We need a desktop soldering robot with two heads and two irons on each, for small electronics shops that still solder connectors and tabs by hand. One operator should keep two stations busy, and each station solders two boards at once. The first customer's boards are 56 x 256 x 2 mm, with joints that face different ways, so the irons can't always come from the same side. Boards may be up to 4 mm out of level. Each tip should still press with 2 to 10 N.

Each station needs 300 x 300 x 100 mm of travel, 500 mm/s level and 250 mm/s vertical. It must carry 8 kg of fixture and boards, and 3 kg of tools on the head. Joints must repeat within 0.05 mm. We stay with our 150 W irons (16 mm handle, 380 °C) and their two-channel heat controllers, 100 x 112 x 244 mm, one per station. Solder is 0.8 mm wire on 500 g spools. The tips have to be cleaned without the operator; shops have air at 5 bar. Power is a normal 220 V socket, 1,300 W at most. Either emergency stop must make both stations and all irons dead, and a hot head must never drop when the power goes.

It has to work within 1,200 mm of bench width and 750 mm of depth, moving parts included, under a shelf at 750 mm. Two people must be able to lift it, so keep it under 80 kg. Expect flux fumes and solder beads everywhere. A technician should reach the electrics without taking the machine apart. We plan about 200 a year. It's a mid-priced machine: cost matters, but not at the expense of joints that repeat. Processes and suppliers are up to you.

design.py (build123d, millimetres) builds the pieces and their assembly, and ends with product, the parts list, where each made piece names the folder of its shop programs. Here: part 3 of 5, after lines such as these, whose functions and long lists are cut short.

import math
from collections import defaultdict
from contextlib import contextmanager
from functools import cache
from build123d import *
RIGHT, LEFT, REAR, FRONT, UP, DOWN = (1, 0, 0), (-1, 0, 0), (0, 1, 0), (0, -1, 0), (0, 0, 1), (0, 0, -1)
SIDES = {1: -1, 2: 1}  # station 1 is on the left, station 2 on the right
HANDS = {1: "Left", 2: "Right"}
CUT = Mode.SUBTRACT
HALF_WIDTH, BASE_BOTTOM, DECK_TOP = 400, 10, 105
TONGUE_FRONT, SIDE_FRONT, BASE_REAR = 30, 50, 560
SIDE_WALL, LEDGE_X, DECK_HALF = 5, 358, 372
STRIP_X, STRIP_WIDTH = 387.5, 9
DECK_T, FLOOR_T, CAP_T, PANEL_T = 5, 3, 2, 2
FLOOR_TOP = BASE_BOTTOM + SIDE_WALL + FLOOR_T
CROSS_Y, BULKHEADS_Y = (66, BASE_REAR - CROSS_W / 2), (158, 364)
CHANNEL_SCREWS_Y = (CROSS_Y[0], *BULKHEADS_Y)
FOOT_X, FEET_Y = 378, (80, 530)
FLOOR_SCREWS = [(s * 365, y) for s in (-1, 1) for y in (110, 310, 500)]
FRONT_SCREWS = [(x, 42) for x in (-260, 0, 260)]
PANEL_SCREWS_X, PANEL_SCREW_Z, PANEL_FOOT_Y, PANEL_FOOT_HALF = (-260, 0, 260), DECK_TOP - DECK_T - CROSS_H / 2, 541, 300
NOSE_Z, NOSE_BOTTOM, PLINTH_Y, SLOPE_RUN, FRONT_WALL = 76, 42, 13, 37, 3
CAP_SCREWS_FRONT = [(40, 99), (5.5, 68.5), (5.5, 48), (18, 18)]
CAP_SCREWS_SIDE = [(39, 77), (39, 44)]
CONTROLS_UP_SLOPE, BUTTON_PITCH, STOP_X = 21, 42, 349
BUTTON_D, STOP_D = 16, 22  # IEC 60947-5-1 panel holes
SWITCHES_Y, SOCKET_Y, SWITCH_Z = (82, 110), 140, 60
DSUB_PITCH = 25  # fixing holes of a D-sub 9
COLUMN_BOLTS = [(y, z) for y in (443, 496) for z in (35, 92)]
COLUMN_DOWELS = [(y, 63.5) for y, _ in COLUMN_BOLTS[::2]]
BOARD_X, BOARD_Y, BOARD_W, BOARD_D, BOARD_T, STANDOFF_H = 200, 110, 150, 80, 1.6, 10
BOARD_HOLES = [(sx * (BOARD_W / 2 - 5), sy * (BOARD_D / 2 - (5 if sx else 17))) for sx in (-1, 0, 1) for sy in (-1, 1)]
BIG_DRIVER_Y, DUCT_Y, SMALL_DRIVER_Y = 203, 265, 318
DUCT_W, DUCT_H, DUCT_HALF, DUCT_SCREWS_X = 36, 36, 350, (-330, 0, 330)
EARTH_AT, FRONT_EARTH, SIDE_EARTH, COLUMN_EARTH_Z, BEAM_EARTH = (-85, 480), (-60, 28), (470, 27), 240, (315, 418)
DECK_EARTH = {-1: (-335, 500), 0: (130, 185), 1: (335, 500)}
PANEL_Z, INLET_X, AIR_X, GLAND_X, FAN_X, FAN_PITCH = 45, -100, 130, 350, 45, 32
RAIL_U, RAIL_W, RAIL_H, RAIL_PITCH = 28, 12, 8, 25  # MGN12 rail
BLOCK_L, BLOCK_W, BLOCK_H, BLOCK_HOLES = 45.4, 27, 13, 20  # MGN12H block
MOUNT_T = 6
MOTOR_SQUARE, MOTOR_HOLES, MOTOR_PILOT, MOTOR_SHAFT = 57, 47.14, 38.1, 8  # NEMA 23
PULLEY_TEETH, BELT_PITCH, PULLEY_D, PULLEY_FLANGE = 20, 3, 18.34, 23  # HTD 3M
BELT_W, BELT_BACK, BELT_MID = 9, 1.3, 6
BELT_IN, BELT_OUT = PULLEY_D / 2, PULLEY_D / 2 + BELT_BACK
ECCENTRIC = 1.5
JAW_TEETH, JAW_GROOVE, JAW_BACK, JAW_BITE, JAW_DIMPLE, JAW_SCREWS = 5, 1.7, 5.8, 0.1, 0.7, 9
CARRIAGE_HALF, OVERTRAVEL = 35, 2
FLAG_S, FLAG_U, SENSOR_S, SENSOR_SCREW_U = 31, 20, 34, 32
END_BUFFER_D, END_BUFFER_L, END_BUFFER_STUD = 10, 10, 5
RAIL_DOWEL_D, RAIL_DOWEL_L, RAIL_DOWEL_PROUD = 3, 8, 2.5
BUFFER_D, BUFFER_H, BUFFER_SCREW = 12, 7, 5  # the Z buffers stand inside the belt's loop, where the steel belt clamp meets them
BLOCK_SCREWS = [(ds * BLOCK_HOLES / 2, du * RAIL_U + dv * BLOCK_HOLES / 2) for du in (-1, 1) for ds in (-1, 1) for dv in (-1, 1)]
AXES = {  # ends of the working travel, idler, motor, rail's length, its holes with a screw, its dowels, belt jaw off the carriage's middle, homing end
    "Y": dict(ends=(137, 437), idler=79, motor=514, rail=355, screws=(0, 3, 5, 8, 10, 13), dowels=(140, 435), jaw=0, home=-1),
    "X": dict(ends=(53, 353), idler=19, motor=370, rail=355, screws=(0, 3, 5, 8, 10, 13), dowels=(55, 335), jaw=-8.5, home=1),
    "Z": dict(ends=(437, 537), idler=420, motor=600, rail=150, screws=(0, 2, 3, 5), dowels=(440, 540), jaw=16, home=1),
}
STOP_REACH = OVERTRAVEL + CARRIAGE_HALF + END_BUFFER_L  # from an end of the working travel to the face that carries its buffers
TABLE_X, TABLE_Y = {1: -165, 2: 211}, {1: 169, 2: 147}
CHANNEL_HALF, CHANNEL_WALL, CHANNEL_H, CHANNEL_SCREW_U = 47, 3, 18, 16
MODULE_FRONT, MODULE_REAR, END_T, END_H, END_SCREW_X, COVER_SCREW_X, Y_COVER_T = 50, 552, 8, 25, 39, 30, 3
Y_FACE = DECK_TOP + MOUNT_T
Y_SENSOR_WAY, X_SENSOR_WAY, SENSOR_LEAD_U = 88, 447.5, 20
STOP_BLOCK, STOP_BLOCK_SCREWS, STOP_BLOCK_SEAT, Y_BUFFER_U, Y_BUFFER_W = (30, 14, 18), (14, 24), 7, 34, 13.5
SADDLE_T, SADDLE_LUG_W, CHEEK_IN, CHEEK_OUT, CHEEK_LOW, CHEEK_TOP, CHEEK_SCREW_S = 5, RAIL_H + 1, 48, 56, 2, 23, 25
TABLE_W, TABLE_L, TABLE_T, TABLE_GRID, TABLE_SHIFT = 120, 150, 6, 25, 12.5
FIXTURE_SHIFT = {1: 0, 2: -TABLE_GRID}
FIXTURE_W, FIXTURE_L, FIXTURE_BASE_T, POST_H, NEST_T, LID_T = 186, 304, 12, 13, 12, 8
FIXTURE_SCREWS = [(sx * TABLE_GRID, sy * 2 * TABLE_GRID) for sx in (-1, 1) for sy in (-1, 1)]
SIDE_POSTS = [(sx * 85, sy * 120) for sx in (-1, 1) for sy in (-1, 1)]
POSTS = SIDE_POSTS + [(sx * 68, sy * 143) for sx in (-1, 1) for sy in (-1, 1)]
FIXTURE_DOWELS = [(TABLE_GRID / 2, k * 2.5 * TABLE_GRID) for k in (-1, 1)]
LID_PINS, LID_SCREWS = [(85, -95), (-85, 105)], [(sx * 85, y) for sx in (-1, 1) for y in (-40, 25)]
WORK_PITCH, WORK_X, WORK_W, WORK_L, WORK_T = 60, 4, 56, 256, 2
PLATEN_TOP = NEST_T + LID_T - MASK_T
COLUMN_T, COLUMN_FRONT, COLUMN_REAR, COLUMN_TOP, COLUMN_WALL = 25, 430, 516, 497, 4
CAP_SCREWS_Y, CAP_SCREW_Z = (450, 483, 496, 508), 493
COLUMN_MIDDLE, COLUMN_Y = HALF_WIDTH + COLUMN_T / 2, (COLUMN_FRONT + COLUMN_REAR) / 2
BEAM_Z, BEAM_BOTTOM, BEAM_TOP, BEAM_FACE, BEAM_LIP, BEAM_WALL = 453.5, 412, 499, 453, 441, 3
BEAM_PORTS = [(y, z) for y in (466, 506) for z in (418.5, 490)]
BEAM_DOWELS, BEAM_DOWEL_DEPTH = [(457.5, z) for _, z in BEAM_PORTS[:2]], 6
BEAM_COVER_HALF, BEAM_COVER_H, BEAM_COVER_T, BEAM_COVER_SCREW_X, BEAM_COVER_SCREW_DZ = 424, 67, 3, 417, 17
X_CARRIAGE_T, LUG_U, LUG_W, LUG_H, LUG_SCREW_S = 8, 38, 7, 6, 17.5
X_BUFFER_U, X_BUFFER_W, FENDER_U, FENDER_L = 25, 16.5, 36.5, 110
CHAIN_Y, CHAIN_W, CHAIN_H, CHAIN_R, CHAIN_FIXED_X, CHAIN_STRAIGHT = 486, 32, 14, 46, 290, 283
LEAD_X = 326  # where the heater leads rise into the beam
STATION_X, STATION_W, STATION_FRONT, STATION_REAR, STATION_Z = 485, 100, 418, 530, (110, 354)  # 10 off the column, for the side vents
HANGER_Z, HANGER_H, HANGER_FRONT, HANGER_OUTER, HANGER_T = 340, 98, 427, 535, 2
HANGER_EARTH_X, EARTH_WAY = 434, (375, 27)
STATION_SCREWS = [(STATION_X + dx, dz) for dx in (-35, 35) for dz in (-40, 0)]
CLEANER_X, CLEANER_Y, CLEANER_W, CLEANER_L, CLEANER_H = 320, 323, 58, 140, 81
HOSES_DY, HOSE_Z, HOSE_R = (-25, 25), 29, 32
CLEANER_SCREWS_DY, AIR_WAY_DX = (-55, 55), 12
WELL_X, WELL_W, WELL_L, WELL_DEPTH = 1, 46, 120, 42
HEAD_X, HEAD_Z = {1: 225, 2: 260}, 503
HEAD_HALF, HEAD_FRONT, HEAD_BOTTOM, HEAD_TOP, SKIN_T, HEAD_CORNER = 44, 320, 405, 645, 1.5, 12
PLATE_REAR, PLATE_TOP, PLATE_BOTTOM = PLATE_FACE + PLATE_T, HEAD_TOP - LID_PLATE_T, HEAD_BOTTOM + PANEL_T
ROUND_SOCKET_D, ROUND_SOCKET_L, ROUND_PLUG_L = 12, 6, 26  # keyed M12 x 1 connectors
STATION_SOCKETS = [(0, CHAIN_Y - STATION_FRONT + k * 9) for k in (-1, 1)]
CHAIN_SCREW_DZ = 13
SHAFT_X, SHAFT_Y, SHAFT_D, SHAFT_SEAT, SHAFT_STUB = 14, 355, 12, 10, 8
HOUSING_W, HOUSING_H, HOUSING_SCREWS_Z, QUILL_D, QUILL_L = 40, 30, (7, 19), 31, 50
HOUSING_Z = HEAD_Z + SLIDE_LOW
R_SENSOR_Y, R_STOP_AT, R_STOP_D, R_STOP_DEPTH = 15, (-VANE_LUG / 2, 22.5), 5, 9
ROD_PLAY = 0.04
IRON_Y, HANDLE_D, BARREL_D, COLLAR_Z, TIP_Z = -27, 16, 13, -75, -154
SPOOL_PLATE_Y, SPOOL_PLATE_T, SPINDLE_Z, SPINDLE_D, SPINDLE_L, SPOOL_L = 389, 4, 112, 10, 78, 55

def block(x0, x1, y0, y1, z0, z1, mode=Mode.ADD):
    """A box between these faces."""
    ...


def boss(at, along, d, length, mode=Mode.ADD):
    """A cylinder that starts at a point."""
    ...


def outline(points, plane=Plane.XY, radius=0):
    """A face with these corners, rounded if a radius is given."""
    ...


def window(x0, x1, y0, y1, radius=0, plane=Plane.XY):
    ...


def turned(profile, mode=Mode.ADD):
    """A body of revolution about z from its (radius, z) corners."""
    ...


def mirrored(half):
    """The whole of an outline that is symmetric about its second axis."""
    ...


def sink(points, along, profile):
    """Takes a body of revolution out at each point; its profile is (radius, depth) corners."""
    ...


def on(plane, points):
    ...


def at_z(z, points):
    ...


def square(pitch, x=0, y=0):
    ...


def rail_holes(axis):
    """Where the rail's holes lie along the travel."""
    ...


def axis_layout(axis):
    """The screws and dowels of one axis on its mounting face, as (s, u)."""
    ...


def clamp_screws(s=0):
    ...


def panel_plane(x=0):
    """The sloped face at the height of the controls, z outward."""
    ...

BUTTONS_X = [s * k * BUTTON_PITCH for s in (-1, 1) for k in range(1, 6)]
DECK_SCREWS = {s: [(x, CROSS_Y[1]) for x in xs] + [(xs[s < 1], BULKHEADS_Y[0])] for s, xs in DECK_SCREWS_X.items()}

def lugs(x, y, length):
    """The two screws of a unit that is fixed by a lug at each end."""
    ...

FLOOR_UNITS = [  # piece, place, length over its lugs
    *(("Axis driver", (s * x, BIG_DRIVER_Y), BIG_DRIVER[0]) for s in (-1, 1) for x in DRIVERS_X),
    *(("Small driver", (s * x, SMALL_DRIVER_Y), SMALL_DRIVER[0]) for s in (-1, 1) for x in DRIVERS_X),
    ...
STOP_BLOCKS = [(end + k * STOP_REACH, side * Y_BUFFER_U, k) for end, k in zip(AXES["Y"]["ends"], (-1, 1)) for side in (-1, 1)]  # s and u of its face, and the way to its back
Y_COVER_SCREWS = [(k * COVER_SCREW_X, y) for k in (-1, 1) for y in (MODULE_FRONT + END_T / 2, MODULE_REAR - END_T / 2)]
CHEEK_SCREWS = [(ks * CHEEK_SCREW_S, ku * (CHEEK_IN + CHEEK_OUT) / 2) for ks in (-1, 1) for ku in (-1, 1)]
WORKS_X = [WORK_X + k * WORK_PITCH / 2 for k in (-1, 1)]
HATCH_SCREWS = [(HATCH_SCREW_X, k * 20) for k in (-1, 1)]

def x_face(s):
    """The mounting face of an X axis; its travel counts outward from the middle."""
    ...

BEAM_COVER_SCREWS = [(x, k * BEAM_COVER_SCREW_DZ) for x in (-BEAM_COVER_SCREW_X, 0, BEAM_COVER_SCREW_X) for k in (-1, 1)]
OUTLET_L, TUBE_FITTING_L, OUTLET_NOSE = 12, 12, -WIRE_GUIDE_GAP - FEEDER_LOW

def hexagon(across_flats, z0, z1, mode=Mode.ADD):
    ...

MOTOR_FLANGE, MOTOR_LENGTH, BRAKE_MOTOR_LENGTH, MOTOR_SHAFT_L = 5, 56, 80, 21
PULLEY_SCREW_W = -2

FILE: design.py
@cache
def make_idler_bush():
    """The inner rings on an eccentric bush, which is turned by a pin in its hole to tension the belt."""
    with BuildPart() as p:
        turned([(0, 0), (6.5, 0), (6.5, 3.95), (6, 3.95), (6, 8.05), (6.5, 8.05), (6.5, 12), (0, 12)])
        sink([(0, ECCENTRIC, 12)], DOWN, [(4.5, 0), (2.1, 2.4), (2.1, 12)])
        boss((0, -4.6, 12), DOWN, 2, 3, CUT)
    return p.part


@cache
def make_belt(axis):
    span = AXES[axis]["motor"] - AXES[axis]["idler"]
    with BuildPart() as p:
        with BuildSketch(Plane.XY.offset(BELT_MID)):
            with Locations((span / 2, 0)):
                SlotCenterToCenter(span, 2 * BELT_OUT)
                SlotCenterToCenter(span, 2 * BELT_IN, mode=CUT)
        extrude(amount=BELT_W / 2, both=True)
    return p.part


@cache
def make_home_sensor():
    """A flat inductive switch; its origin is its screw, and it senses upward."""
    with BuildPart() as p:
        block(-4, 4, FLAG_U - SENSOR_SCREW_U - 5, 5, 0, 8)
        sink([(0, 0, 8)], DOWN, [(3, 0), (3, 4), (1.7, 4), (1.7, 8)])
    return p.part


@cache
def make_floor_unit(length, depth, height, ribs=0):
    """A case with a lug at each end, and cooling ribs on top."""
    with BuildPart() as p:
        block(-length / 2, length / 2, -depth / 2, depth / 2, 0, 2)
        block(8 - length / 2, length / 2 - 8, -depth / 2, depth / 2, 0, height)
        for k in range(ribs):
            y = (k - (ribs - 1) / 2) * 6
            block(14 - length / 2, length / 2 - 14, y - 1.5, y + 1.5, height - 3, height, CUT)
        sink(at_z(2, lugs(0, 0, length)), DOWN, [(1.75, 0), (1.75, 2)])
    return p.part


def round_sockets(points):
    """Threaded shells, each with a key."""
    for x, y, z in points:
        boss((x, y, z), UP, ROUND_SOCKET_D, ROUND_SOCKET_L)
        boss((x, y, z + 1), UP, ROUND_SOCKET_D - 3, ROUND_SOCKET_L, CUT)
        block(x - 0.7, x + 0.7, y + 3.6, y + 5, z, z + ROUND_SOCKET_L)


@cache
def make_socket_box(size, *sockets):
    with BuildPart() as p:
        add(make_floor_unit(*size))
        round_sockets(at_z(size[2], sockets))
    return p.part


@cache
def make_duct():
    with BuildPart() as p:
        block(-DUCT_HALF, DUCT_HALF, -DUCT_W / 2, DUCT_W / 2, 0, DUCT_H)
        block(-DUCT_HALF, DUCT_HALF, 2 - DUCT_W / 2, DUCT_W / 2 - 2, 2, DUCT_H, CUT)
        with Locations((0, 0, DUCT_H / 2 + 5)), GridLocations(20, 0, 35, 1):
            Box(12, DUCT_W, DUCT_H, mode=CUT)
        sink([(x, 0, 2) for x in DUCT_SCREWS_X], DOWN, [(1.75, 0), (1.75, 2)])
    return p.part


@cache
def make_fan():
    with BuildPart() as p:
        extrude(window(-20, 20, -20, 20, 3), 10, dir=UP)
        turned([(10, 0), (18.5, 0), (18.5, 10), (10, 10)], CUT)
        with Locations((0, 0, 5)), PolarLocations(14, 7):
            Box(10, 8, 1, rotation=(35, 0, 0))
        sink(at_z(0, square(FAN_PITCH)), UP, [(1.5, 0), (1.5, 10)])
    return p.part


@cache
def make_snap_unit(width, height, depth, panel, rocker):
    """A switch or inlet that snaps into a panel: bezel in front, a barb at each end behind."""
    with BuildPart() as p:
        extrude(window(-width / 2 - 1.5, width / 2 + 1.5, -height / 2 - 1.5, height / 2 + 1.5, 1), 2, dir=UP)
        extrude(window(-width / 2, width / 2, -height / 2, height / 2, 2), depth, dir=DOWN)
        for k in (-1, 1):
            barb = [(k * (width / 2 - 0.5), -panel - 0.05), (k * (width / 2 + 0.6), -panel - 0.05), (k * (width / 2 - 0.5), -panel - 6)]
            extrude(outline(barb, Plane.XZ), 2.5, both=True)
        if rocker:
            extrude(outline([(-11, 2), (11, 2), (11, 7), (0, 3.5), (-11, 3)], Plane.XZ), height / 2 - 1, both=True)
        else:
            block(-19, 1, -8, 8, -12, 2, CUT)
            block(8, 19, -9, 9, 2, 5)
    return p.part


@cache
def make_socket():
    """A D-sub 9 socket, screwed on the outside of the base."""
    with BuildPart() as p:
        extrude(window(-15.4, 15.4, -6.3, 6.3, 1), 1, dir=UP)
        extrude(window(-8.2, 8.2, -4, 4, 2), 6, dir=UP)
        extrude(window(-9.5, 9.5, -5.2, 5.2, 2), 10, dir=DOWN)
        sink([(k * DSUB_PITCH / 2, 0, 1) for k in (-1, 1)], DOWN, [(1.6, 0), (1.6, 1)])
    return p.part


PLUG_L = 44


@cache
def make_plug():
    """A moulded D-sub 9 plug with its two thumb screws."""
    with BuildPart() as p:
        extrude(outline(mirrored([(16.5, 0), (16.5, 16), (9, 20), (6.5, 30)]), Plane.XZ, 1.5), 7.5, both=True)
        turned([(0, 29), (5.5, 29), (3.5, PLUG_L), (0, PLUG_L)])
        for k in (-1, 1):
            boss((k * DSUB_PITCH / 2, 0, 15), UP, 6, 19)
        extrude(window(-8.18, 8.18, -3.98, 3.98, 2), 2.5, dir=UP, mode=CUT)
        sink([(k * DSUB_PITCH / 2, 0, 0) for k in (-1, 1)], UP, [(3, 0), (3, 2.5)])
    return p.part


@cache
def make_jack_post():
    with BuildPart() as p:
        hexagon(4.75, 0, 4.8)
        boss((0, 0, 0), DOWN, 3, 5)
        boss((0, 0, 4.8), DOWN, 2.8, 4, CUT)
    return p.part


@cache
def make_stop_contact():
    """The locking ring and the two normally closed contacts of an emergency stop."""
    with BuildPart() as p:
        boss((0, 0, 0), DOWN, 26, 9)
        block(-15, 15, -12, 12, -9, -38)
        boss((0, 0, 0), DOWN, STOP_D, 12, CUT)
    return p.part


PENDANT_PLAN = [(0, 0), (24, 1), (34, 12), (35, 60), (38, 100), (49, 128), (50, 165), (42, 190), (22, 198), (0, 200)]
PENDANT_SEAM, PENDANT_H, PENDANT_PLUG_Z = 11, 30, 16.5


def pendant_plan(z, inset=0):
    half = [(x * (1 - inset / 45), 100 + (y - 100) * (1 - inset / 100), z) for x, y in PENDANT_PLAN]
    return Face(Wire(Edge.make_spline([Vector(p) for p in half + [(-x, y, h) for x, y, h in half[-2:0:-1]]], periodic=True)))


@cache
def make_pendant_back():
    with BuildPart() as p:
        loft([pendant_plan(0, 4), pendant_plan(5, 0.8), pendant_plan(PENDANT_SEAM)])
        block(-17, 17, -5, 4, PENDANT_PLUG_Z - 8, PENDANT_SEAM + 1, CUT)
    return p.part


@cache
def make_pendant_front():
    with BuildPart() as p:
        loft([pendant_plan(PENDANT_SEAM), pendant_plan(PENDANT_H - 7, 1.2), pendant_plan(PENDANT_H, 5)])
        block(-17, 17, -5, 4, PENDANT_SEAM - 1, PENDANT_PLUG_Z + 8, CUT)
    return p.part


@cache
def make_keypad(columns, rows, pitch_x, pitch_y):
    with BuildPart() as p:
        Box((columns - 1) * pitch_x + 9, (rows - 1) * pitch_y + 7, 0.2, align=(Align.CENTER, Align.CENTER, Align.MIN))
        with BuildSketch():
            with GridLocations(pitch_x, pitch_y, columns, rows):
                RectangleRounded(9.5, 7.5, 1.5)
        extrude(amount=1.6)
    return p.part


@cache
def make_workpiece():
    with BuildPart() as p:
        extrude(window(-WORK_W / 2, WORK_W / 2, -WORK_L / 2, WORK_L / 2, 4), WORK_T, dir=UP)
    return p.part


@cache
def make_pane(width, height, thickness):
    with BuildPart() as p:
        extrude(window(-width / 2, width / 2, -height / 2, height / 2, 1), thickness, dir=UP)
    return p.part


STATION_H, STATION_D = STATION_Z[1] - STATION_Z[0], STATION_REAR - STATION_FRONT


@cache
def make_station_case():
    """The case of a heat controller, with vents on top and low on both sides, and the sockets of its two irons on top."""
    half = STATION_W / 2
    with BuildPart() as p:
        extrude(window(-half, half, 0, STATION_H, 3, Plane.XZ), STATION_D, dir=REAR)
        with Locations((0, 29, STATION_H)), GridLocations(7, 22, 9, 2):
            Box(3, 18, 3, mode=CUT)
        round_sockets(at_z(STATION_H, STATION_SOCKETS))
        with Locations((-half, 65, 18), (half, 65, 18)), GridLocations(0, 7, 1, 8):
            Box(3, 3.5, 18, mode=CUT)
        sink([(x - STATION_X, STATION_D, HANGER_Z + dz - STATION_Z[0]) for x, dz in STATION_SCREWS], FRONT, [(2, 0), (2, 8)])
    return p.part


HOSE_BASE, HOSE_LEAD = 12, 28


def hose_path():
    """Out from the cleaner's side, round in a loop, and back toward its mouth."""
    start, turn = HOSE_BASE + 5, 196
    points = [Vector(start + k * 11.5, 0, 0) for k in range(2)]
    points += [Vector(HOSE_BASE + HOSE_LEAD + HOSE_R * math.sin(a), 0, HOSE_R * (1 - math.cos(a))) for a in (math.radians(turn) * k / 10 for k in range(11))]
    way = Vector(math.cos(math.radians(turn)), 0, math.sin(math.radians(turn)))
    return points, way


@cache
def make_hose():
    points, way = hose_path()
    with BuildPart() as p:
        for a, b in zip(points, points[1:] + [points[-1] + way * 5]):
            boss(a, b - a, 7, (b - a).length)
        with Locations(*points):
            Sphere(6.4, rotation=(90, 0, 0))
        for a, b in zip([Vector(HOSE_BASE, 0, 0)] + points, points + [points[-1] + way * 5]):
            boss(a, b - a, 4, (b - a).length, CUT)
        with Locations(*points):
            Sphere(2.5, rotation=(90, 0, 0), mode=CUT)
        boss((HOSE_BASE, 0, 0), LEFT, 20, 5, CUT)
        boss(points[-1] + way * 5, way, 20, 5, CUT)
    return p.part


def chain_bend(station):
    """How far from the middle the chain's bend begins."""
    return (CHAIN_FIXED_X + HEAD_X[station] - HEAD_HALF - 2 - CHAIN_STRAIGHT) / 2


@cache
def make_drag_chain(station):
    """Built outward along x from the machine's middle, with a screwed bracket at each end."""
    bend, end, half = chain_bend(station), HEAD_X[station] - HEAD_HALF, CHAIN_H / 2

    def band(h):
        r = CHAIN_R + h
        outer = [(bend - r * math.sin(k * math.pi / 9), CHAIN_R - r * math.cos(k * math.pi / 9)) for k in range(10)]
        r = CHAIN_R - h
        inner = [(bend - r * math.sin(k * math.pi / 9), CHAIN_R - r * math.cos(k * math.pi / 9)) for k in range(9, -1, -1)]
        return outline([(CHAIN_FIXED_X, -h), *outer, (end, 2 * CHAIN_R + h), (end, 2 * CHAIN_R - h), *inner, (CHAIN_FIXED_X, h)], Plane.XZ)

    with BuildPart() as p:
        extrude(band(half), CHAIN_W / 2, both=True)
        block(CHAIN_FIXED_X - 1, CHAIN_FIXED_X + 10, -CHAIN_W / 2 - 8, CHAIN_W / 2 + 8, -half, 1.5 - half)
        block(end - 2, end, -CHAIN_W / 2, CHAIN_W / 2, 2 * CHAIN_R + half - 1, 2 * CHAIN_R + CHAIN_SCREW_DZ + 4)
        extrude(band(half - 1.6), CHAIN_W / 2 - 2.5, both=True, mode=CUT)
        gaps = [Pos(x, 0, -half) for x in range(round(bend) + 14, CHAIN_FIXED_X - 8, 16)] + [Pos(x, 0, 2 * CHAIN_R + half) for x in range(round(bend) + 8, end - 8, 16)]
        gaps += [Pos(bend, 0, CHAIN_R) * Rot(0, 20 * k, 0) * Pos(0, 0, -CHAIN_R - half) for k in range(10)]
        with Locations(*gaps):
            Box(8, CHAIN_W - 5, 5, mode=CUT)
        sink([(CHAIN_FIXED_X + 5, k * (CHAIN_W / 2 + 4), 1.5 - half) for k in (-1, 1)], DOWN, [(1.7, 0), (1.7, 1.5)])
        sink([(end - 2, k * 9, 2 * CHAIN_R + CHAIN_SCREW_DZ) for k in (-1, 1)], RIGHT, [(1.7, 0), (1.7, 2)])
    return p.part


@cache
def make_fender():
    """A hexagon spacer with a stud at one end and a thread in the other."""
    with BuildPart() as p:
        hexagon(7, 0, FENDER_L)
        boss((0, 0, 0), DOWN, 4, 8)
        boss((0, 0, FENDER_L), DOWN, 4, 8, CUT)
    return p.part


@cache
def make_cable_gland():
    with BuildPart() as p:
        turned([(0, -8), (6, -8), (6, 5.5), (8.4, 5.5), (8.4, 16), (6, 22), (0, 22)])
        hexagon(15, 0, 3.5)
        boss((0, 0, -8), UP, 6, 30, CUT)
    return p.part

@cache
def make_tip_sleeve():
    with BuildPart() as p:
        hexagon(14, -120, -108)
        turned([(0, -120), (5.2, -120), (5.2, -132), (3.8, -138), (0, -138)])
        sink([(0, 0, -108)], DOWN, [(5, 0), (5, 10), (3.05, 10), (3.05, 30)])
    return p.part


FOOT = ((0, -BASE_BOTTOM), (13, -BASE_BOTTOM), (15, -2), (15, 0), (4, 0), (4, 16), (0, 16))
GROMMET = ((7, -1.5), (11.5, -1.5), (11.5, 0), (10, 0), (10, BEAM_WALL), (11.5, BEAM_WALL), (10, BEAM_WALL + 1.5), (7, BEAM_WALL + 1.5))
PUSH_BUTTON = ((0, -30), (6, -30), (6, -20), (BUTTON_D / 2, -20), (BUTTON_D / 2, 0), (9.5, 0), (9.5, 0.6), (8, 2), (6.3, 2), (6.3, 1), (6, 1), (6, 2.4), (0, 2.8))
STOP_STROKE = 3
STOP_COLLAR = ((0, -14), (STOP_D / 2, -14), (STOP_D / 2, 0), (14.5, 0), (14.5, 7), (13, 9), (11.1, 9), (11.1, -STOP_STROKE), (0, -STOP_STROKE))
STOP_HEAD = ((0, 0), (11, 0), (11, 9 + STOP_STROKE), (17, 9 + STOP_STROKE), (17, 17), (15, 19.5), (8, 21), (7.5, 20), (0, 20))
CABLE_BUSH = ((3, -5.5), (3.8, -5.5), (4.04, -4.5), (4.04, 0), (5, 0), (5, 1), (3.5, 1), (3, 0.5))
AIR_INLET = ((2.5, -16), (6, -16), (6, 0), (8, 0), (8, 14), (3, 14), (3, 2), (2.5, 2))
AIR_FITTING = ((2, -7), (4, -7), (4, 0), (6.5, 0), (6.5, 12), (3, 12), (3, 3), (2, 3))
TUBE_FITTING = ((1.1, -4), (2.5, -4), (2.5, 0), (5, 0), (5, 9), (4, 9), (4, TUBE_FITTING_L), (2, TUBE_FITTING_L), (2, 1), (1.1, 1))
HOSE_FOOT = ((2, -7), (4, -7), (4, 0), (7.5, 0), (7.5, 5), (6, 6), (6, HOSE_BASE), (2, HOSE_BASE))
NOZZLE = ((1, 0), (6.8, 0), (6.8, 5), (4.5, 8), (2.5, 24), (1, 24))
IRON_HANDLE = ((0, -68), (HANDLE_D / 2, -68), (HANDLE_D / 2, -14), (6, -9), (4, -7), (3.2, 2), (0, 2))
IRON_BARREL = ((0, -68), ((BARREL_D - ROD_PLAY) / 2, -68), ((BARREL_D - ROD_PLAY) / 2, -90), (5.8, -92), (5.8, -107), (5, -107), (5, -117), (0, -117))
IRON_TIP = ((0, TIP_Z), (0.6, TIP_Z), (2.4, -141), (3, -138), (3, -117), (0, -117))
NEEDLE = ((0.5, 2), (0.8, 2), (0.8, 20), (2 - ROD_PLAY / 2, 24), (2 - ROD_PLAY / 2, 52), (3, 52), (3, 62), (2, 62), (2, 54), (0.5, 54))
END_BUFFER = ((0, -END_BUFFER_STUD), (2, -END_BUFFER_STUD), (2, 0), (END_BUFFER_D / 2, 0), (END_BUFFER_D / 2, END_BUFFER_L - 1), (END_BUFFER_D / 2 - 1, END_BUFFER_L), (0, END_BUFFER_L))
LID_PIN = ((0, -10), (2, -10), (2, 0.8), (0.7, 3.5), (0, 3.5))
ROUND_PLUG = ((0, 1), (3.5, 1), (3.5, ROUND_SOCKET_L), (6, ROUND_SOCKET_L), (6, 1), (7.5, 1), (7.5, 9), (6, 9), (6, 20), (4, ROUND_PLUG_L), (0, ROUND_PLUG_L))
WIRE_SENSOR = ((1, -7), (3, -7), (3, 0), (6.5, 0), (6.5, 11), (2.5, 11), (1, 9))
SPOOL = ((5.2, 0), (29, 0), (29, 2), (10, 2), (10, SPOOL_L - 2), (29, SPOOL_L - 2), (29, SPOOL_L), (5.2, SPOOL_L))
SPOOL_WIRE = ((10, 2), (27, 2), (27, SPOOL_L - 2), (10, SPOOL_L - 2))


# ---------------------------------------------------------------- putting it together

PLACES, BODIES, STEPS = defaultdict(list), defaultdict(list, frame=[]), [[]]
JOINS, JOINTS, STOPS, COUPLES, DRIVES, SPRINGS, SLINGS, TOOLS, FLOWS = ([] for _ in range(9))
CLEAR = 1000  # a move that takes anything clear of the machine


def facing(at, z_dir, x_dir=None):
    return Plane(origin=tuple(at), z_dir=tuple(z_dir), x_dir=x_dir and tuple(x_dir)).location


def point(frame, *xyz):
    return [round(v, 4) for v in (frame * Pos(*xyz)).position]


def heading(frame, way):
    return [round(v, 6) for v in (frame * Pos(*way)).position - frame.position]


def fit(piece, place, body="frame"):
    """Adds a copy of a piece to a body, and gives its name."""
    PLACES[piece].append(place)
    BODIES[body].append(f"{piece}-{len(PLACES[piece])}")
    return BODIES[body][-1]


def put(copies, way, *onward):
    """A step of assembly: the way that the copies come from, or several moves from their place outward."""
    step = {"put": [copies] if isinstance(copies, str) else list(copies)}
    STEPS[-1].append(step | ({"path": [list(m) for m in (way, *onward)]} if onward else {"from": list(way), "travel": CLEAR}))
    return copies


def start(copies):
    STEPS[-1].append({"put": [copies] if isinstance(copies, str) else list(copies)})
    return copies


@contextmanager
def aside(name, way, *onward):
    """What is put together on the bench, and then fitted as one."""
    STEPS.append([])
    yield
    steps = STEPS.pop()
    STEPS[-1].append({"group": name, "steps": steps})
    put("@" + name, way, *onward)


def insert(piece, frame, points, outward, body="frame", travel=None):
    """Copies of a round piece whose z points outward, each put in from there."""
    way = heading(frame, outward)
    names = [fit(piece, facing(point(frame, *p), way), body) for p in points]
    put(names, way)
    if travel:
        STEPS[-1][-1]["travel"] = travel
    return names


def screws(kind, m, length, frame, points, outward, body="frame"):
    """Screws and nuts on what moves go in with thread locker, but for those that the operator sets."""
    return insert(f"{kind} screw M{m}x{length}", frame, points, outward, body, length + 1)


def join(how, copies, other):
    JOINS.extend([copy, other, how] for copy in ([copies] if isinstance(copies, str) else copies))


def dowels(d, length, frame, points, outward, piece, body="frame"):
    """Dowel pins pressed into a piece; the points are their inner ends."""
    pins = insert(f"Dowel {d}x{length}", frame, points, outward, body)
    join("press", pins, piece)
    return pins


def joint(name, kind, on_body, moves, at, axis, **more):
    JOINTS.append({"name": name, "type": kind, "on": on_body, "moves": moves, "at": list(at), "axis": list(axis), **more})


def stop(name, at, *between):
    STOPS.append({"joint": name, "at": at, "between": list(between)})


WORLD = Location()
LEAD = PULLEY_TEETH * BELT_PITCH  # mm a turn
AXIS_RATINGS = {"Y": (85, 125, 500), "X": (85, 125, 500), "Z": (85, 125, 250)}  # 0.8 N m running and 1.2 N m holding on a 9.55 mm radius


def axis_motor(axis, n, face, body):
    """The motor with its pulley, screwed on from behind the mounting face."""
    name, shaft = f"{axis}{n}", face * Pos(AXES[axis]["motor"], 0, 0)
    back, rotor = heading(face, DOWN), f"{name} rotor"
    kind = "Brake motor" if axis == "Z" else "Axis motor"
    with aside(f"{name} motor", back):
        motor = start([fit(kind, shaft * Pos(0, 0, -MOUNT_T), body), fit(f"{kind} shaft", shaft * Pos(0, 0, -MOUNT_T), rotor)])
        pulley = put(fit("Pulley", shaft, rotor), heading(face, UP))
        screws("Set", 3, 4, shaft, [(0, MOTOR_SHAFT / 2 + 3.5, PULLEY_SCREW_W)], REAR, rotor)
    screws("Cap", 4, 10, face, at_z(-MOUNT_T - MOTOR_FLANGE, axis_layout(axis)["motor"]), DOWN, body)
    joint(rotor, "hinge", body, rotor, point(shaft, 0, 0, 0), heading(face, UP))
    rated, peak, speed = AXIS_RATINGS[axis]
    DRIVES.append({"joint": name, "by": motor, "rated": rated, "peak": peak, "speed": speed, "brake": axis == "Z"})
    return pulley


def room_for(axis, n):
    """The heads share the beam and work close over the fixtures: the other head is parked for a full stroke of X, and a head goes between the tables for one of R or Z.

    A station homes Z, then R, then X. Beyond X = 190, beside the cleaner and the column, the board holds R within 40 degrees, with two exceptions:
    a crossbar that is already turned a quarter outward goes on to the cleaner at X = 250, and with Z at the top it may turn 90 degrees each way up to X = 325.
    """
    (inner, outer), other = AXES["X"]["ends"], 3 - n
    moves = [(f"X{other}", outer - HEAD_X[other]), (f"X{n}", inner - HEAD_X[n]), (f"R{n}", -SIDES[n] * 90)]
    return {} if axis == "Y" else {"after": dict(moves[:"XRZ".index(axis) + 1])}


def travel_of(axis, position):
    """From buffer to buffer: X and Y may run a little past their working travel."""
    return [end + k * OVERTRAVEL * (axis != "Z") - position for end, k in zip(AXES[axis]["ends"], (-1, 1))]


def rail_dowels(axis, face, piece, body="frame"):
    dowels(RAIL_DOWEL_D, RAIL_DOWEL_L, face, at_z(RAIL_DOWEL_PROUD - RAIL_DOWEL_L, axis_layout(axis)["dowels"]), UP, piece, body)


def axis_track(axis, n, face, body, carriage, position, pulley):
    """Rails, home sensor, idler and belt of an axis, and its joints. Each rail is pushed against its two dowels before it is screwed down."""
    name, a, layout, out = f"{axis}{n}", AXES[axis], axis_layout(axis), heading(face, UP)
    size = "Short" if axis == "Z" else "Long"
    blocks = []
    for u in (-RAIL_U, RAIL_U):
        blocks.append(put([fit(f"{size} rail", face * Pos(rail_holes(axis)[0], u, 0), body), fit(f"{size} rail block", face * Pos(position, u, 0), carriage)], out)[1])
    covered = [hole for hole in layout["rails"] if abs(hole[0] - position) < BLOCK_L / 2 + 3]
    screws("Cap", 3, 8, face, at_z(RAIL_H - 4.5, [hole for hole in layout["rails"] if hole not in covered]), UP, body)
    if covered:  # the blocks are slid along to reach these
        screws("Cap", 3, 8, face, at_z(RAIL_H - 4.5, covered), UP, body)
        STEPS[-1][-1]["aside"] = dict.fromkeys(blocks, heading(face, (math.copysign(50, sum(a["ends"]) / 2 - position), 0, 0)))
    buffers = []
    if layout["buffers"]:
        buffers = insert("Buffer", face, at_z(0, layout["buffers"]), UP, body)
        screws("Cap", BUFFER_SCREW, 14, face, at_z(BUFFER_H, layout["buffers"]), UP, body)
    put(fit("Home sensor", face * Pos(*layout["sensor"][0], 0), body), out)
    screws("Cap", 3, 8, face, at_z(4, layout["sensor"]), UP, body)
    axle = face * Pos(a["idler"], 0, 0)
    idler = put([fit("Idler bush", axle, body), fit("Idler", axle, f"{name} idler")], out)[1]
    screws("Sunk", 4, 16, face, at_z(12, layout["idler"]), UP, body)
    belt = fit(f"{axis} belt", axle, body)
    STEPS[-1].append({"put": [belt], "in_place": "wound"})  # it is laid round both wheels while the idler is loose
    clamp, screw_top = face * Pos(position + a["jaw"], 0, 0), JAW_BACK + JAW_DIMPLE - 10
    with aside(f"{name} belt clamp", out):  # it is screwed shut on the belt at the bench, and goes in with it
        striker = start(fit("Belt clamp", clamp, carriage))
        jaw = put(fit("Belt jaw", clamp, carriage), heading(face, DOWN))
        screws("Set", 3, 10, clamp, [(0, screw_top, BELT_MID)], FRONT, carriage)
    for at, buffer in zip(travel_of(axis, position), buffers):
        stop(name, at, striker, buffer)
    joint(name, "slide", body, carriage, point(face, position, 0, BLOCK_H), heading(face, RIGHT), range=travel_of(axis, position), **room_for(axis, n))
    joint(f"{name} idler", "hinge", body, f"{name} idler", point(axle, 0, 0, 0), out)
    COUPLES.extend([{"follows": f"{name} rotor", "drive": name, "ratio": -360 / LEAD, "between": [pulley, jaw], "belt": belt},
                    {"follows": f"{name} idler", "drive": f"{name} rotor", "between": [idler, pulley], "belt": belt}])


def home_flag(axis, frame, body):
    """The steel screw under a carriage that the home sensor finds."""
    screws("Cap", 4, 5, frame, [(AXES[axis]["home"] * FLAG_S, FLAG_U, BLOCK_H)], DOWN, body)


def hitch_belt(axis, frame, thickness, body):
    """Two screws from above join a carriage to its belt clamp."""
    screws("Sunk", 3, 12, frame, at_z(BLOCK_H + thickness, clamp_screws(AXES[axis]["jaw"])), UP, body)


def earth_point(sheet, frame, thickness, *onward):
    """A stud pressed in from behind a sheet, with the tag of its earth lead."""
    join("press", put(fit("Earth stud", frame), heading(frame, DOWN)), sheet)
    for piece, z in (("Toothed washer", 0), ("Earth tag", 0.5), ("Earth nut", 1.3)):
        put(fit(piece, frame * Pos(0, 0, thickness + z)), heading(frame, (0, 0, 10) if onward else UP), *onward)


def earth_screw(at, outward):
    """The tag of an earth lead on a bare thread in an extrusion; the washer's teeth cut through the anodising."""
    frame = facing(at, outward)
    for piece, z in (("Toothed washer", 0), ("Earth tag", 0.5)):
        put(fit(piece, frame * Pos(0, 0, z)), outward)
    screws("Button", 4, 6, frame, [(0, 0, 1.3)], UP)


def build_base():
    floor = start(fit("Floor", Pos(0, 0, FLOOR_TOP)))
    feet = [(s * BOARD_X + x, BOARD_Y + y, FLOOR_TOP - FLOOR_T) for s in (-1, 1) for x, y in BOARD_HOLES]
    join("press", put([fit("Standoff", Pos(p)) for p in feet], DOWN), floor)
    earth_point(floor, Pos(*EARTH_AT, FLOOR_TOP - FLOOR_T), FLOOR_T)
    join("press", insert("Clinch nut M4", WORLD, at_z(FLOOR_TOP, FRONT_SCREWS), UP), floor)
    sides = {}
    for s, hand in ((-1, "Left"), (1, "Right")):
        inward = (-s, 0, 0)
        with aside(f"{hand} side", (s, 0, 0)):
            sides[s] = start(fit(f"{hand} side member", Pos(s * HALF_WIDTH, 0, 0)))
            join("press", insert("Clinch nut M6", WORLD, on(Plane.YZ.offset(s * (HALF_WIDTH - SIDE_WALL)), COLUMN_BOLTS), inward), sides[s])
            dowels(4, 10, WORLD, on(Plane.YZ.offset(s * (HALF_WIDTH - SIDE_WALL)), COLUMN_DOWELS), (s, 0, 0), sides[s])
            earth_screw((s * (HALF_WIDTH - SIDE_WALL), *SIDE_EARTH), inward)
        if s < 0:
            put([fit("Bulkhead", Pos(0, y, DECK_TOP - DECK_T)) for y in BULKHEADS_Y], RIGHT)
        screws("Sunk", 4, 12, WORLD, [(s * STRIP_X, y, DECK_TOP - 1) for y in BULKHEADS_Y], UP)
    screws("Button", 4, 8, WORLD, at_z(FLOOR_TOP, FLOOR_SCREWS), UP)
    put([fit("Foot", Pos(s * FOOT_X, y, BASE_BOTTOM)) for s in (-1, 1) for y in FEET_Y], DOWN)
    for s in (-1, 1):
        put([fit("Foot nut", Pos(s * FOOT_X, y, FLOOR_TOP)) for y in FEET_Y], (0, 0, 12), (-s * 40, 0, 0), (0, 0, CLEAR))

    put([fit(piece, Pos(*at, FLOOR_TOP)) for piece, at, _ in FLOOR_UNITS] + [fit("Cable duct", Pos(0, DUCT_Y, FLOOR_TOP))], UP)
    units = [hole for _, at, length in FLOOR_UNITS for hole in lugs(*at, length)]
    screws("Cap", 3, 5, WORLD, at_z(FLOOR_TOP + 2, units + [(x, DUCT_Y) for x in DUCT_SCREWS_X]), UP)
    put([fit("Station board", Pos(s * BOARD_X, BOARD_Y, BOARD_Z)) for s in (-1, 1)], UP)
    screws("Cap", 3, 6, WORLD, [(x, y, BOARD_Z + BOARD_T) for x, y, _ in feet], UP)

    for y, way in zip(CROSS_Y, (FRONT, REAR)):
        put(fit("Cross member", Pos(0, y, DECK_TOP - DECK_T)), way)
    screws("Sunk", 4, 12, WORLD, [(s * STRIP_X, y, DECK_TOP - 1) for s in (-1, 1) for y in CROSS_Y], UP)
    for s in (-1, 1):
        join("glue", put(fit("Slot strip", Pos(s * STRIP_X, SIDE_FRONT, DECK_TOP - 1)), UP), sides[s])
        outward, wall = (s, 0, 0), s * HALF_WIDTH
        join("snap", put([fit("Rocker switch", facing((wall, y, SWITCH_Z), outward, UP)) for y in SWITCHES_Y], outward), sides[s])
        socket = put(fit("Pendant socket", facing((wall, SOCKET_Y, SWITCH_Z), outward, REAR)), outward)
        insert("Jack post", WORLD, [(wall + s, SOCKET_Y + k * DSUB_PITCH / 2, SWITCH_Z) for k in (-1, 1)], outward)
        join("press", put(fit("Lead plug", facing((wall + s * 3.5, SOCKET_Y, SWITCH_Z), outward, REAR)), outward), socket)  # it is pushed on, and its thumb screws go into the jack posts

    slope = panel_plane().location
    with aside("front", FRONT):
        earth_point(start(fit("Front member", WORLD)), Pos(*FRONT_EARTH, BASE_BOTTOM), SIDE_WALL, (0, CLEAR, 0))
        insert("Push button", slope, [(x, 0, 0) for x in BUTTONS_X], UP)
        insert("Button nut", slope, [(x, 0, -FRONT_WALL) for x in BUTTONS_X], DOWN, travel=28)
        for n, s in SIDES.items():
            at, name = slope * Pos(s * STOP_X, 0, 0), f"emergency stop {n}"
            button = put([fit("Stop collar", at), fit("Stop mushroom", at, name)], heading(slope, UP))
            joint(name, "slide", "frame", name, point(at, 0, 0, 0), heading(slope, DOWN), range=[0, STOP_STROKE], holds_by=button)
            stop(name, STOP_STROKE, *button)
            put(fit("Stop contact", at * Pos(0, 0, -FRONT_WALL)), [12 * v for v in heading(slope, DOWN)], (0, CLEAR, 0))
    screws("Button", 4, 12, WORLD, at_z(BASE_BOTTOM, FRONT_SCREWS), DOWN)
    for s in (-1, 1):
        put(fit("Corner cap", Plane.YZ.offset(s * (HALF_WIDTH + CAP_T / 2) - CAP_T / 2).location), (s, 0, 0))
        outside = Plane.YZ.offset(s * (HALF_WIDTH + CAP_T))
        screws("Button", 4, 10, WORLD, on(outside, CAP_SCREWS_FRONT), (s, 0, 0))
        screws("Button", 4, 8, WORLD, on(outside, CAP_SCREWS_SIDE), (s, 0, 0))

    rear = BASE_REAR + PANEL_T
    with aside("rear", REAR):
        panel = start(fit("Rear panel", Pos(0, BASE_REAR, 0)))
        join("press", insert("Clinch nut M4", WORLD, [(x, PANEL_FOOT_Y, FLOOR_TOP + PANEL_T) for x in PANEL_SCREWS_X], UP), panel)
        join("snap", put(fit("Mains inlet", facing((INLET_X, rear, PANEL_Z + 3), REAR, RIGHT)), REAR), panel)
        put([fit("Fan", facing((s * FAN_X, BASE_REAR, PANEL_Z + 3), FRONT, RIGHT)) for s in (-1, 1)], FRONT)
        screws("Button", 3, 10, WORLD, [(x, rear, z) for s in (-1, 1) for x, z in square(FAN_PITCH, s * FAN_X, PANEL_Z + 3)], REAR)
        insert("Cable gland", WORLD, [(s * GLAND_X, rear, PANEL_Z) for s in (-1, 1)], REAR)
        join("press", insert("Cable bush", WORLD, [(s * EARTH_WAY[0], rear, EARTH_WAY[1]) for s in (-1, 1)], REAR), panel)
        insert("Air inlet", WORLD, [(AIR_X, rear, PANEL_Z)], REAR)
        insert("Gland nut", WORLD, [(x, BASE_REAR, PANEL_Z) for x in (-GLAND_X, GLAND_X, AIR_X)], FRONT)
    screws("Button", 4, 10, WORLD, [(x, rear, PANEL_SCREW_Z) for x in PANEL_SCREWS_X], REAR)
    screws("Button", 4, 8, WORLD, [(x, PANEL_FOOT_Y, FLOOR_TOP - FLOOR_T) for x in PANEL_SCREWS_X], DOWN)


def earthed_deck(piece, s):
    earth_point(start(fit(piece, Pos(0, 0, DECK_TOP))), facing((*DECK_EARTH[s], DECK_TOP), DOWN), DECK_T)


def build_side_deck(n):
    """A side panel of the deck with its tip cleaner."""
    s = SIDES[n]
    box, (path, way) = Pos(s * CLEANER_X, CLEANER_Y, DECK_TOP) * Rot(0, 0, 90 - 90 * s), hose_path()
    with aside(f"deck {n}", (0, 0, DECK_T + 1), (s * 14, 0, 0), (0, 0, 24), (0, -CLEAR, 0)):
        earthed_deck(f"{HANDS[n]} deck", s)
        cleaner = put(fit("Cleaner", box), UP)
        for k in (-1, 1):
            screws("Button", 4, 6, box, [(0, k * CLEANER_L / 2, HOSE_Z)], (0, k, 0))
        screws("Cap", 5, 16, box, [(0, dy, -DECK_T) for dy in CLEANER_SCREWS_DY], DOWN)
        insert("Air fitting", box, [(AIR_WAY_DX, dy, 0) for dy in HOSES_DY], DOWN)
        for dy in HOSES_DY:
            hose = box * Pos(CLEANER_W / 2, dy, HOSE_Z)
            nozzle = hose * facing(path[-1] + way * 5, way)
            put([fit("Hose foot", hose * facing((0, 0, 0), RIGHT)), fit("Air hose", hose), fit("Air nozzle", nozzle)], (s, 0, 0))
            FLOWS.append({"of": "air", "bar": 5, "in": point(box, AIR_WAY_DX, dy, -10), "out": point(nozzle, 0, 0, 22), "bore": 1.5})
    screws("Sunk", 4, 12, WORLD, at_z(DECK_TOP, DECK_SCREWS[s]), UP)
    tray = fit("Dross tray", Pos(s * (CLEANER_X + WELL_X), CLEANER_Y, DECK_TOP + CLEANER_H - WELL_DEPTH))
    join("rests", put(tray, (0, 0, WELL_DEPTH + 1), (0, -CLEAR, 0)), cleaner)


def y_face(n):
    return facing((TABLE_X[n], 0, Y_FACE), UP, REAR)


def table_frame(n):
    return Pos(TABLE_X[n], TABLE_Y[n] + TABLE_SHIFT, Y_FACE + CHEEK_TOP)


def build_table(n):
    face, body, x = y_face(n), f"table {n}", TABLE_X[n]
    with aside(f"strip {n}", UP):
        strip = start(fit("Deck strip", Pos(x, 0, DECK_TOP)))
        join("press", insert("Cable bush", WORLD, [(x - SENSOR_LEAD_U, Y_SENSOR_WAY, DECK_TOP - DECK_T)], DOWN), strip)
    with aside(f"Y{n} module", UP):
        channel = start(fit("Y channel", face))
        join("press", insert("Cable bush", face, [(Y_SENSOR_WAY, SENSOR_LEAD_U, 0)], UP), channel)
        rail_dowels("Y", face, channel)
        pulley, buffers = axis_motor("Y", n, face, "frame"), []
        for s, u, k in STOP_BLOCKS:
            place = face * Pos(s, u, 0) * Rot(0, 0, 90 - 90 * k)
            with aside(f"Y{n} stop {len(buffers) + 1}", UP):
                start(fit("Stop block", place))
                buffers += insert("End buffer", place, [(0, 0, Y_BUFFER_W)], LEFT)
            screws("Cap", 4, 16, place, [(ds, 0, STOP_BLOCK[2] - STOP_BLOCK_SEAT) for ds in STOP_BLOCK_SCREWS], UP)
        for y, turn in ((MODULE_FRONT, 0), (MODULE_REAR, 180)):
            end = Pos(x, y, DECK_TOP) * Rot(0, 0, turn)
            put(fit("Y end", end), heading(end, FRONT))
            screws("Button", 3, 16, end, [(k * END_SCREW_X, 0, MOUNT_T / 2) for k in (-1, 1)], FRONT)
    screws("Sunk", 4, 20, face, [(y, k * CHANNEL_SCREW_U, 0) for y in CHANNEL_SCREWS_Y for k in (-1, 1)], UP)
    axis_track("Y", n, face, "frame", body, TABLE_Y[n], pulley)
    saddle = face * Pos(TABLE_Y[n], 0, 0)
    with aside(f"saddle {n}", UP):
        carriage = start(fit("Saddle", saddle, body))
        home_flag("Y", saddle, body)
    hitch_belt("Y", saddle, SADDLE_T, body)
    for at, buffer in zip(travel_of("Y", TABLE_Y[n]), buffers[::2]):
        stop(f"Y{n}", at, carriage, buffer)
    screws("Sunk", 3, 8, saddle, at_z(BLOCK_H + SADDLE_T, BLOCK_SCREWS), UP, body)
    cover = Pos(x, 0, DECK_TOP + END_H)
    put(fit("Y cover", cover), UP)
    screws("Sunk", 3, 8, cover, at_z(Y_COVER_T, Y_COVER_SCREWS), UP)
    table = put(fit("Table", table_frame(n), body), UP)
    screws("Sunk", 4, 12, saddle, at_z(CHEEK_TOP + TABLE_T, CHEEK_SCREWS), UP, body)
    TOOLS.append({"on": table, "at": point(table_frame(n), 0, 0, TABLE_T), "payload_kg": 8})


def build_fixture(n):
    body, base = f"table {n}", table_frame(n) * Pos(FIXTURE_SHIFT[n], 0, TABLE_T)
    nest = base * Pos(0, 0, FIXTURE_BASE_T + POST_H)
    lid = nest * Pos(0, 0, NEST_T)
    with aside(f"fixture {n}", UP):
        foot = start(fit("Fixture base", base, body))
        put([fit("Fixture post", base * Pos(*p, FIXTURE_BASE_T), body) for p in POSTS], UP)
        with aside(f"nest {n}", UP):
            plate = start(fit("Fixture nest", nest, body))
            join("press", insert("Lid pin", nest, at_z(NEST_T, LID_PINS), UP, body), plate)
        held = screws("Cap", 5, 30, nest, at_z(NEST_T - 5.2, POSTS), UP, body)
        join("press", dowels(6, 40, base, at_z(-4, FIXTURE_DOWELS), UP, plate, body), foot)
    insert("Cap screw M5x12", base, at_z(FIXTURE_BASE_T - 5.5, FIXTURE_SCREWS), UP, body)
    put([fit("Workpiece", nest * Pos(x, 0, PLATEN_TOP - WORK_T), body) for x in WORKS_X], UP)
    with aside(f"lid {n}", UP):
        cover = start(fit("Fixture lid", lid, body))
        magnets = insert("Lid magnet", lid, at_z(0, SIDE_POSTS), UP, body)
        join("glue", magnets, cover)
        screws("Set", 4, LID_T, lid, at_z(LID_T, LID_SCREWS), UP, body)
    JOINS.extend([magnet, screw, "magnet"] for magnet, screw in zip(magnets, held))
    join("rests", cover, plate)


def build_column(s):
    """It goes onto the dowels of the base, which carry it and set it square while its bolts go in. Gives its buffers."""
    hand, outward, inward = "Left" if s < 0 else "Right", (s, 0, 0), (-s, 0, 0)
    with aside(f"{hand} column", outward):
        upright = start(fit(f"{hand} column", Pos(s * HALF_WIDTH, 0, 0)))
        join("press", insert("Cable bush", WORLD, [(s * HALF_WIDTH, X_SENSOR_WAY, BEAM_Z + s * SENSOR_LEAD_U)], inward), upright)
        buffers = insert("End buffer", WORLD, [(s * HALF_WIDTH, BEAM_FACE - X_BUFFER_W, BEAM_Z + k * X_BUFFER_U) for k in (-1, 1)], inward)
        earth_screw((s * COLUMN_MIDDLE, COLUMN_REAR, COLUMN_EARTH_Z), REAR)
    insert("Cap screw M6x14", WORLD, on(Plane.YZ.offset(s * (HALF_WIDTH + COLUMN_WALL)), COLUMN_BOLTS), outward)
    return buffers


def build_bridge():
    cover, outer = Pos(0, COLUMN_FRONT, BEAM_Z), {1: build_column(-1)}
    with aside("beam", RIGHT):
        beam = start(fit("Beam", WORLD))
        join("snap", put([fit("Grommet", Pos(s * LEAD_X, CHAIN_Y, BEAM_BOTTOM)) for s in (-1, 1)], DOWN), beam)
        for s in (-1, 1):
            rail_dowels("X", x_face(s).location, beam)
            dowels(4, 10, WORLD, on(Plane.YZ.offset(s * (HALF_WIDTH - BEAM_DOWEL_DEPTH)), BEAM_DOWELS), (s, 0, 0), beam)
        pulleys = {n: axis_motor("X", n, x_face(s).location, "frame") for n, s in SIDES.items()}
    for n, s in SIDES.items():
        if s > 0:
            outer[n] = build_column(s)
        insert("Cap screw M5x16", WORLD, on(Plane.YZ.offset(s * (HALF_WIDTH + COLUMN_WALL)), BEAM_PORTS), (s, 0, 0))
    with aside("cover post", FRONT):
        start(fit("Cover post", cover))
        inner = {n: insert("End buffer", x_face(s).location, [(AXES["X"]["ends"][0] - STOP_REACH, k * X_BUFFER_U, X_BUFFER_W) for k in (-1, 1)], RIGHT) for n, s in SIDES.items()}
    for n, s in SIDES.items():
        face, body = x_face(s).location, f"head {n}"
        axis_track("X", n, face, "frame", body, HEAD_X[n], pulleys[n])
        frame = face * Pos(HEAD_X[n], 0, 0)
        with aside(f"X{n} carriage", FRONT):
            carriage = start(fit("X carriage", frame, body))
            home_flag("X", frame, body)
            for piece, reach in (("Fender", 0), ("End buffer", FENDER_L)):  # the buffers of the two heads meet before their feeders do
                insert(piece, frame, [(-CARRIAGE_HALF - reach, -s * FENDER_U, BLOCK_H + X_CARRIAGE_T / 2)], LEFT, body)
        hitch_belt("X", frame, X_CARRIAGE_T, body)
        screws("Cap", 3, 8, frame, at_z(BLOCK_H + X_CARRIAGE_T - 3, BLOCK_SCREWS), UP, body)
        for at, buffers in zip(travel_of("X", HEAD_X[n]), (inner[n], outer[n])):
            stop(f"X{n}", at, carriage, buffers[0])
    put(fit("Beam cover", cover), FRONT)
    for length, middle in ((8, False), (30, True)):
        screws("Button", 4, length, cover, [(x, -BEAM_COVER_T, z) for x, z in BEAM_COVER_SCREWS if (x == 0) == middle], FRONT)


def close_bridge():
    """The hatches and the columns' caps go on once the cables are laid."""
    for s in (-1, 1):
        hatch = facing((0, COLUMN_REAR, BEAM_Z), REAR, (s, 0, 0))
        put(fit("Motor hatch", hatch), REAR)
        screws("Button", 3, 8, hatch, at_z(PANEL_T, HATCH_SCREWS), UP)
        put(fit("Column cap", Pos(s * COLUMN_MIDDLE, COLUMN_Y, COLUMN_TOP) * Rot(0, 0, 90 - 90 * s)), UP)
        screws("Button", 3, 10, WORLD, [(s * (HALF_WIDTH + COLUMN_T), y, CAP_SCREW_Z) for y in CAP_SCREWS_Y], (s, 0, 0))
    earth_screw((BEAM_EARTH[0], COLUMN_REAR, BEAM_EARTH[1]), REAR)


def head_frame(n):
    return Pos(SIDES[n] * HEAD_X[n], 0, 0)


def spindle_frame(n, z):
    return head_frame(n) * Pos(SIDES[n] * SHAFT_X, SHAFT_Y, z)


def rear_of_head(n, z):
    """On the back plate's rear face, x outward."""
    return head_frame(n) * facing((0, PLATE_REAR, z), REAR, (SIDES[n], 0, 0))


def r_sensor_frame(n):
    """It senses straight behind the shaft, and its lead leaves toward the machine's middle."""
    return spindle_frame(n, HOUSING_Z + HOUSING_H) * Pos(SIDES[n] * (FLAG_U - SENSOR_SCREW_U), R_SENSOR_Y, 0) * Rot(0, 0, 90 * SIDES[n])
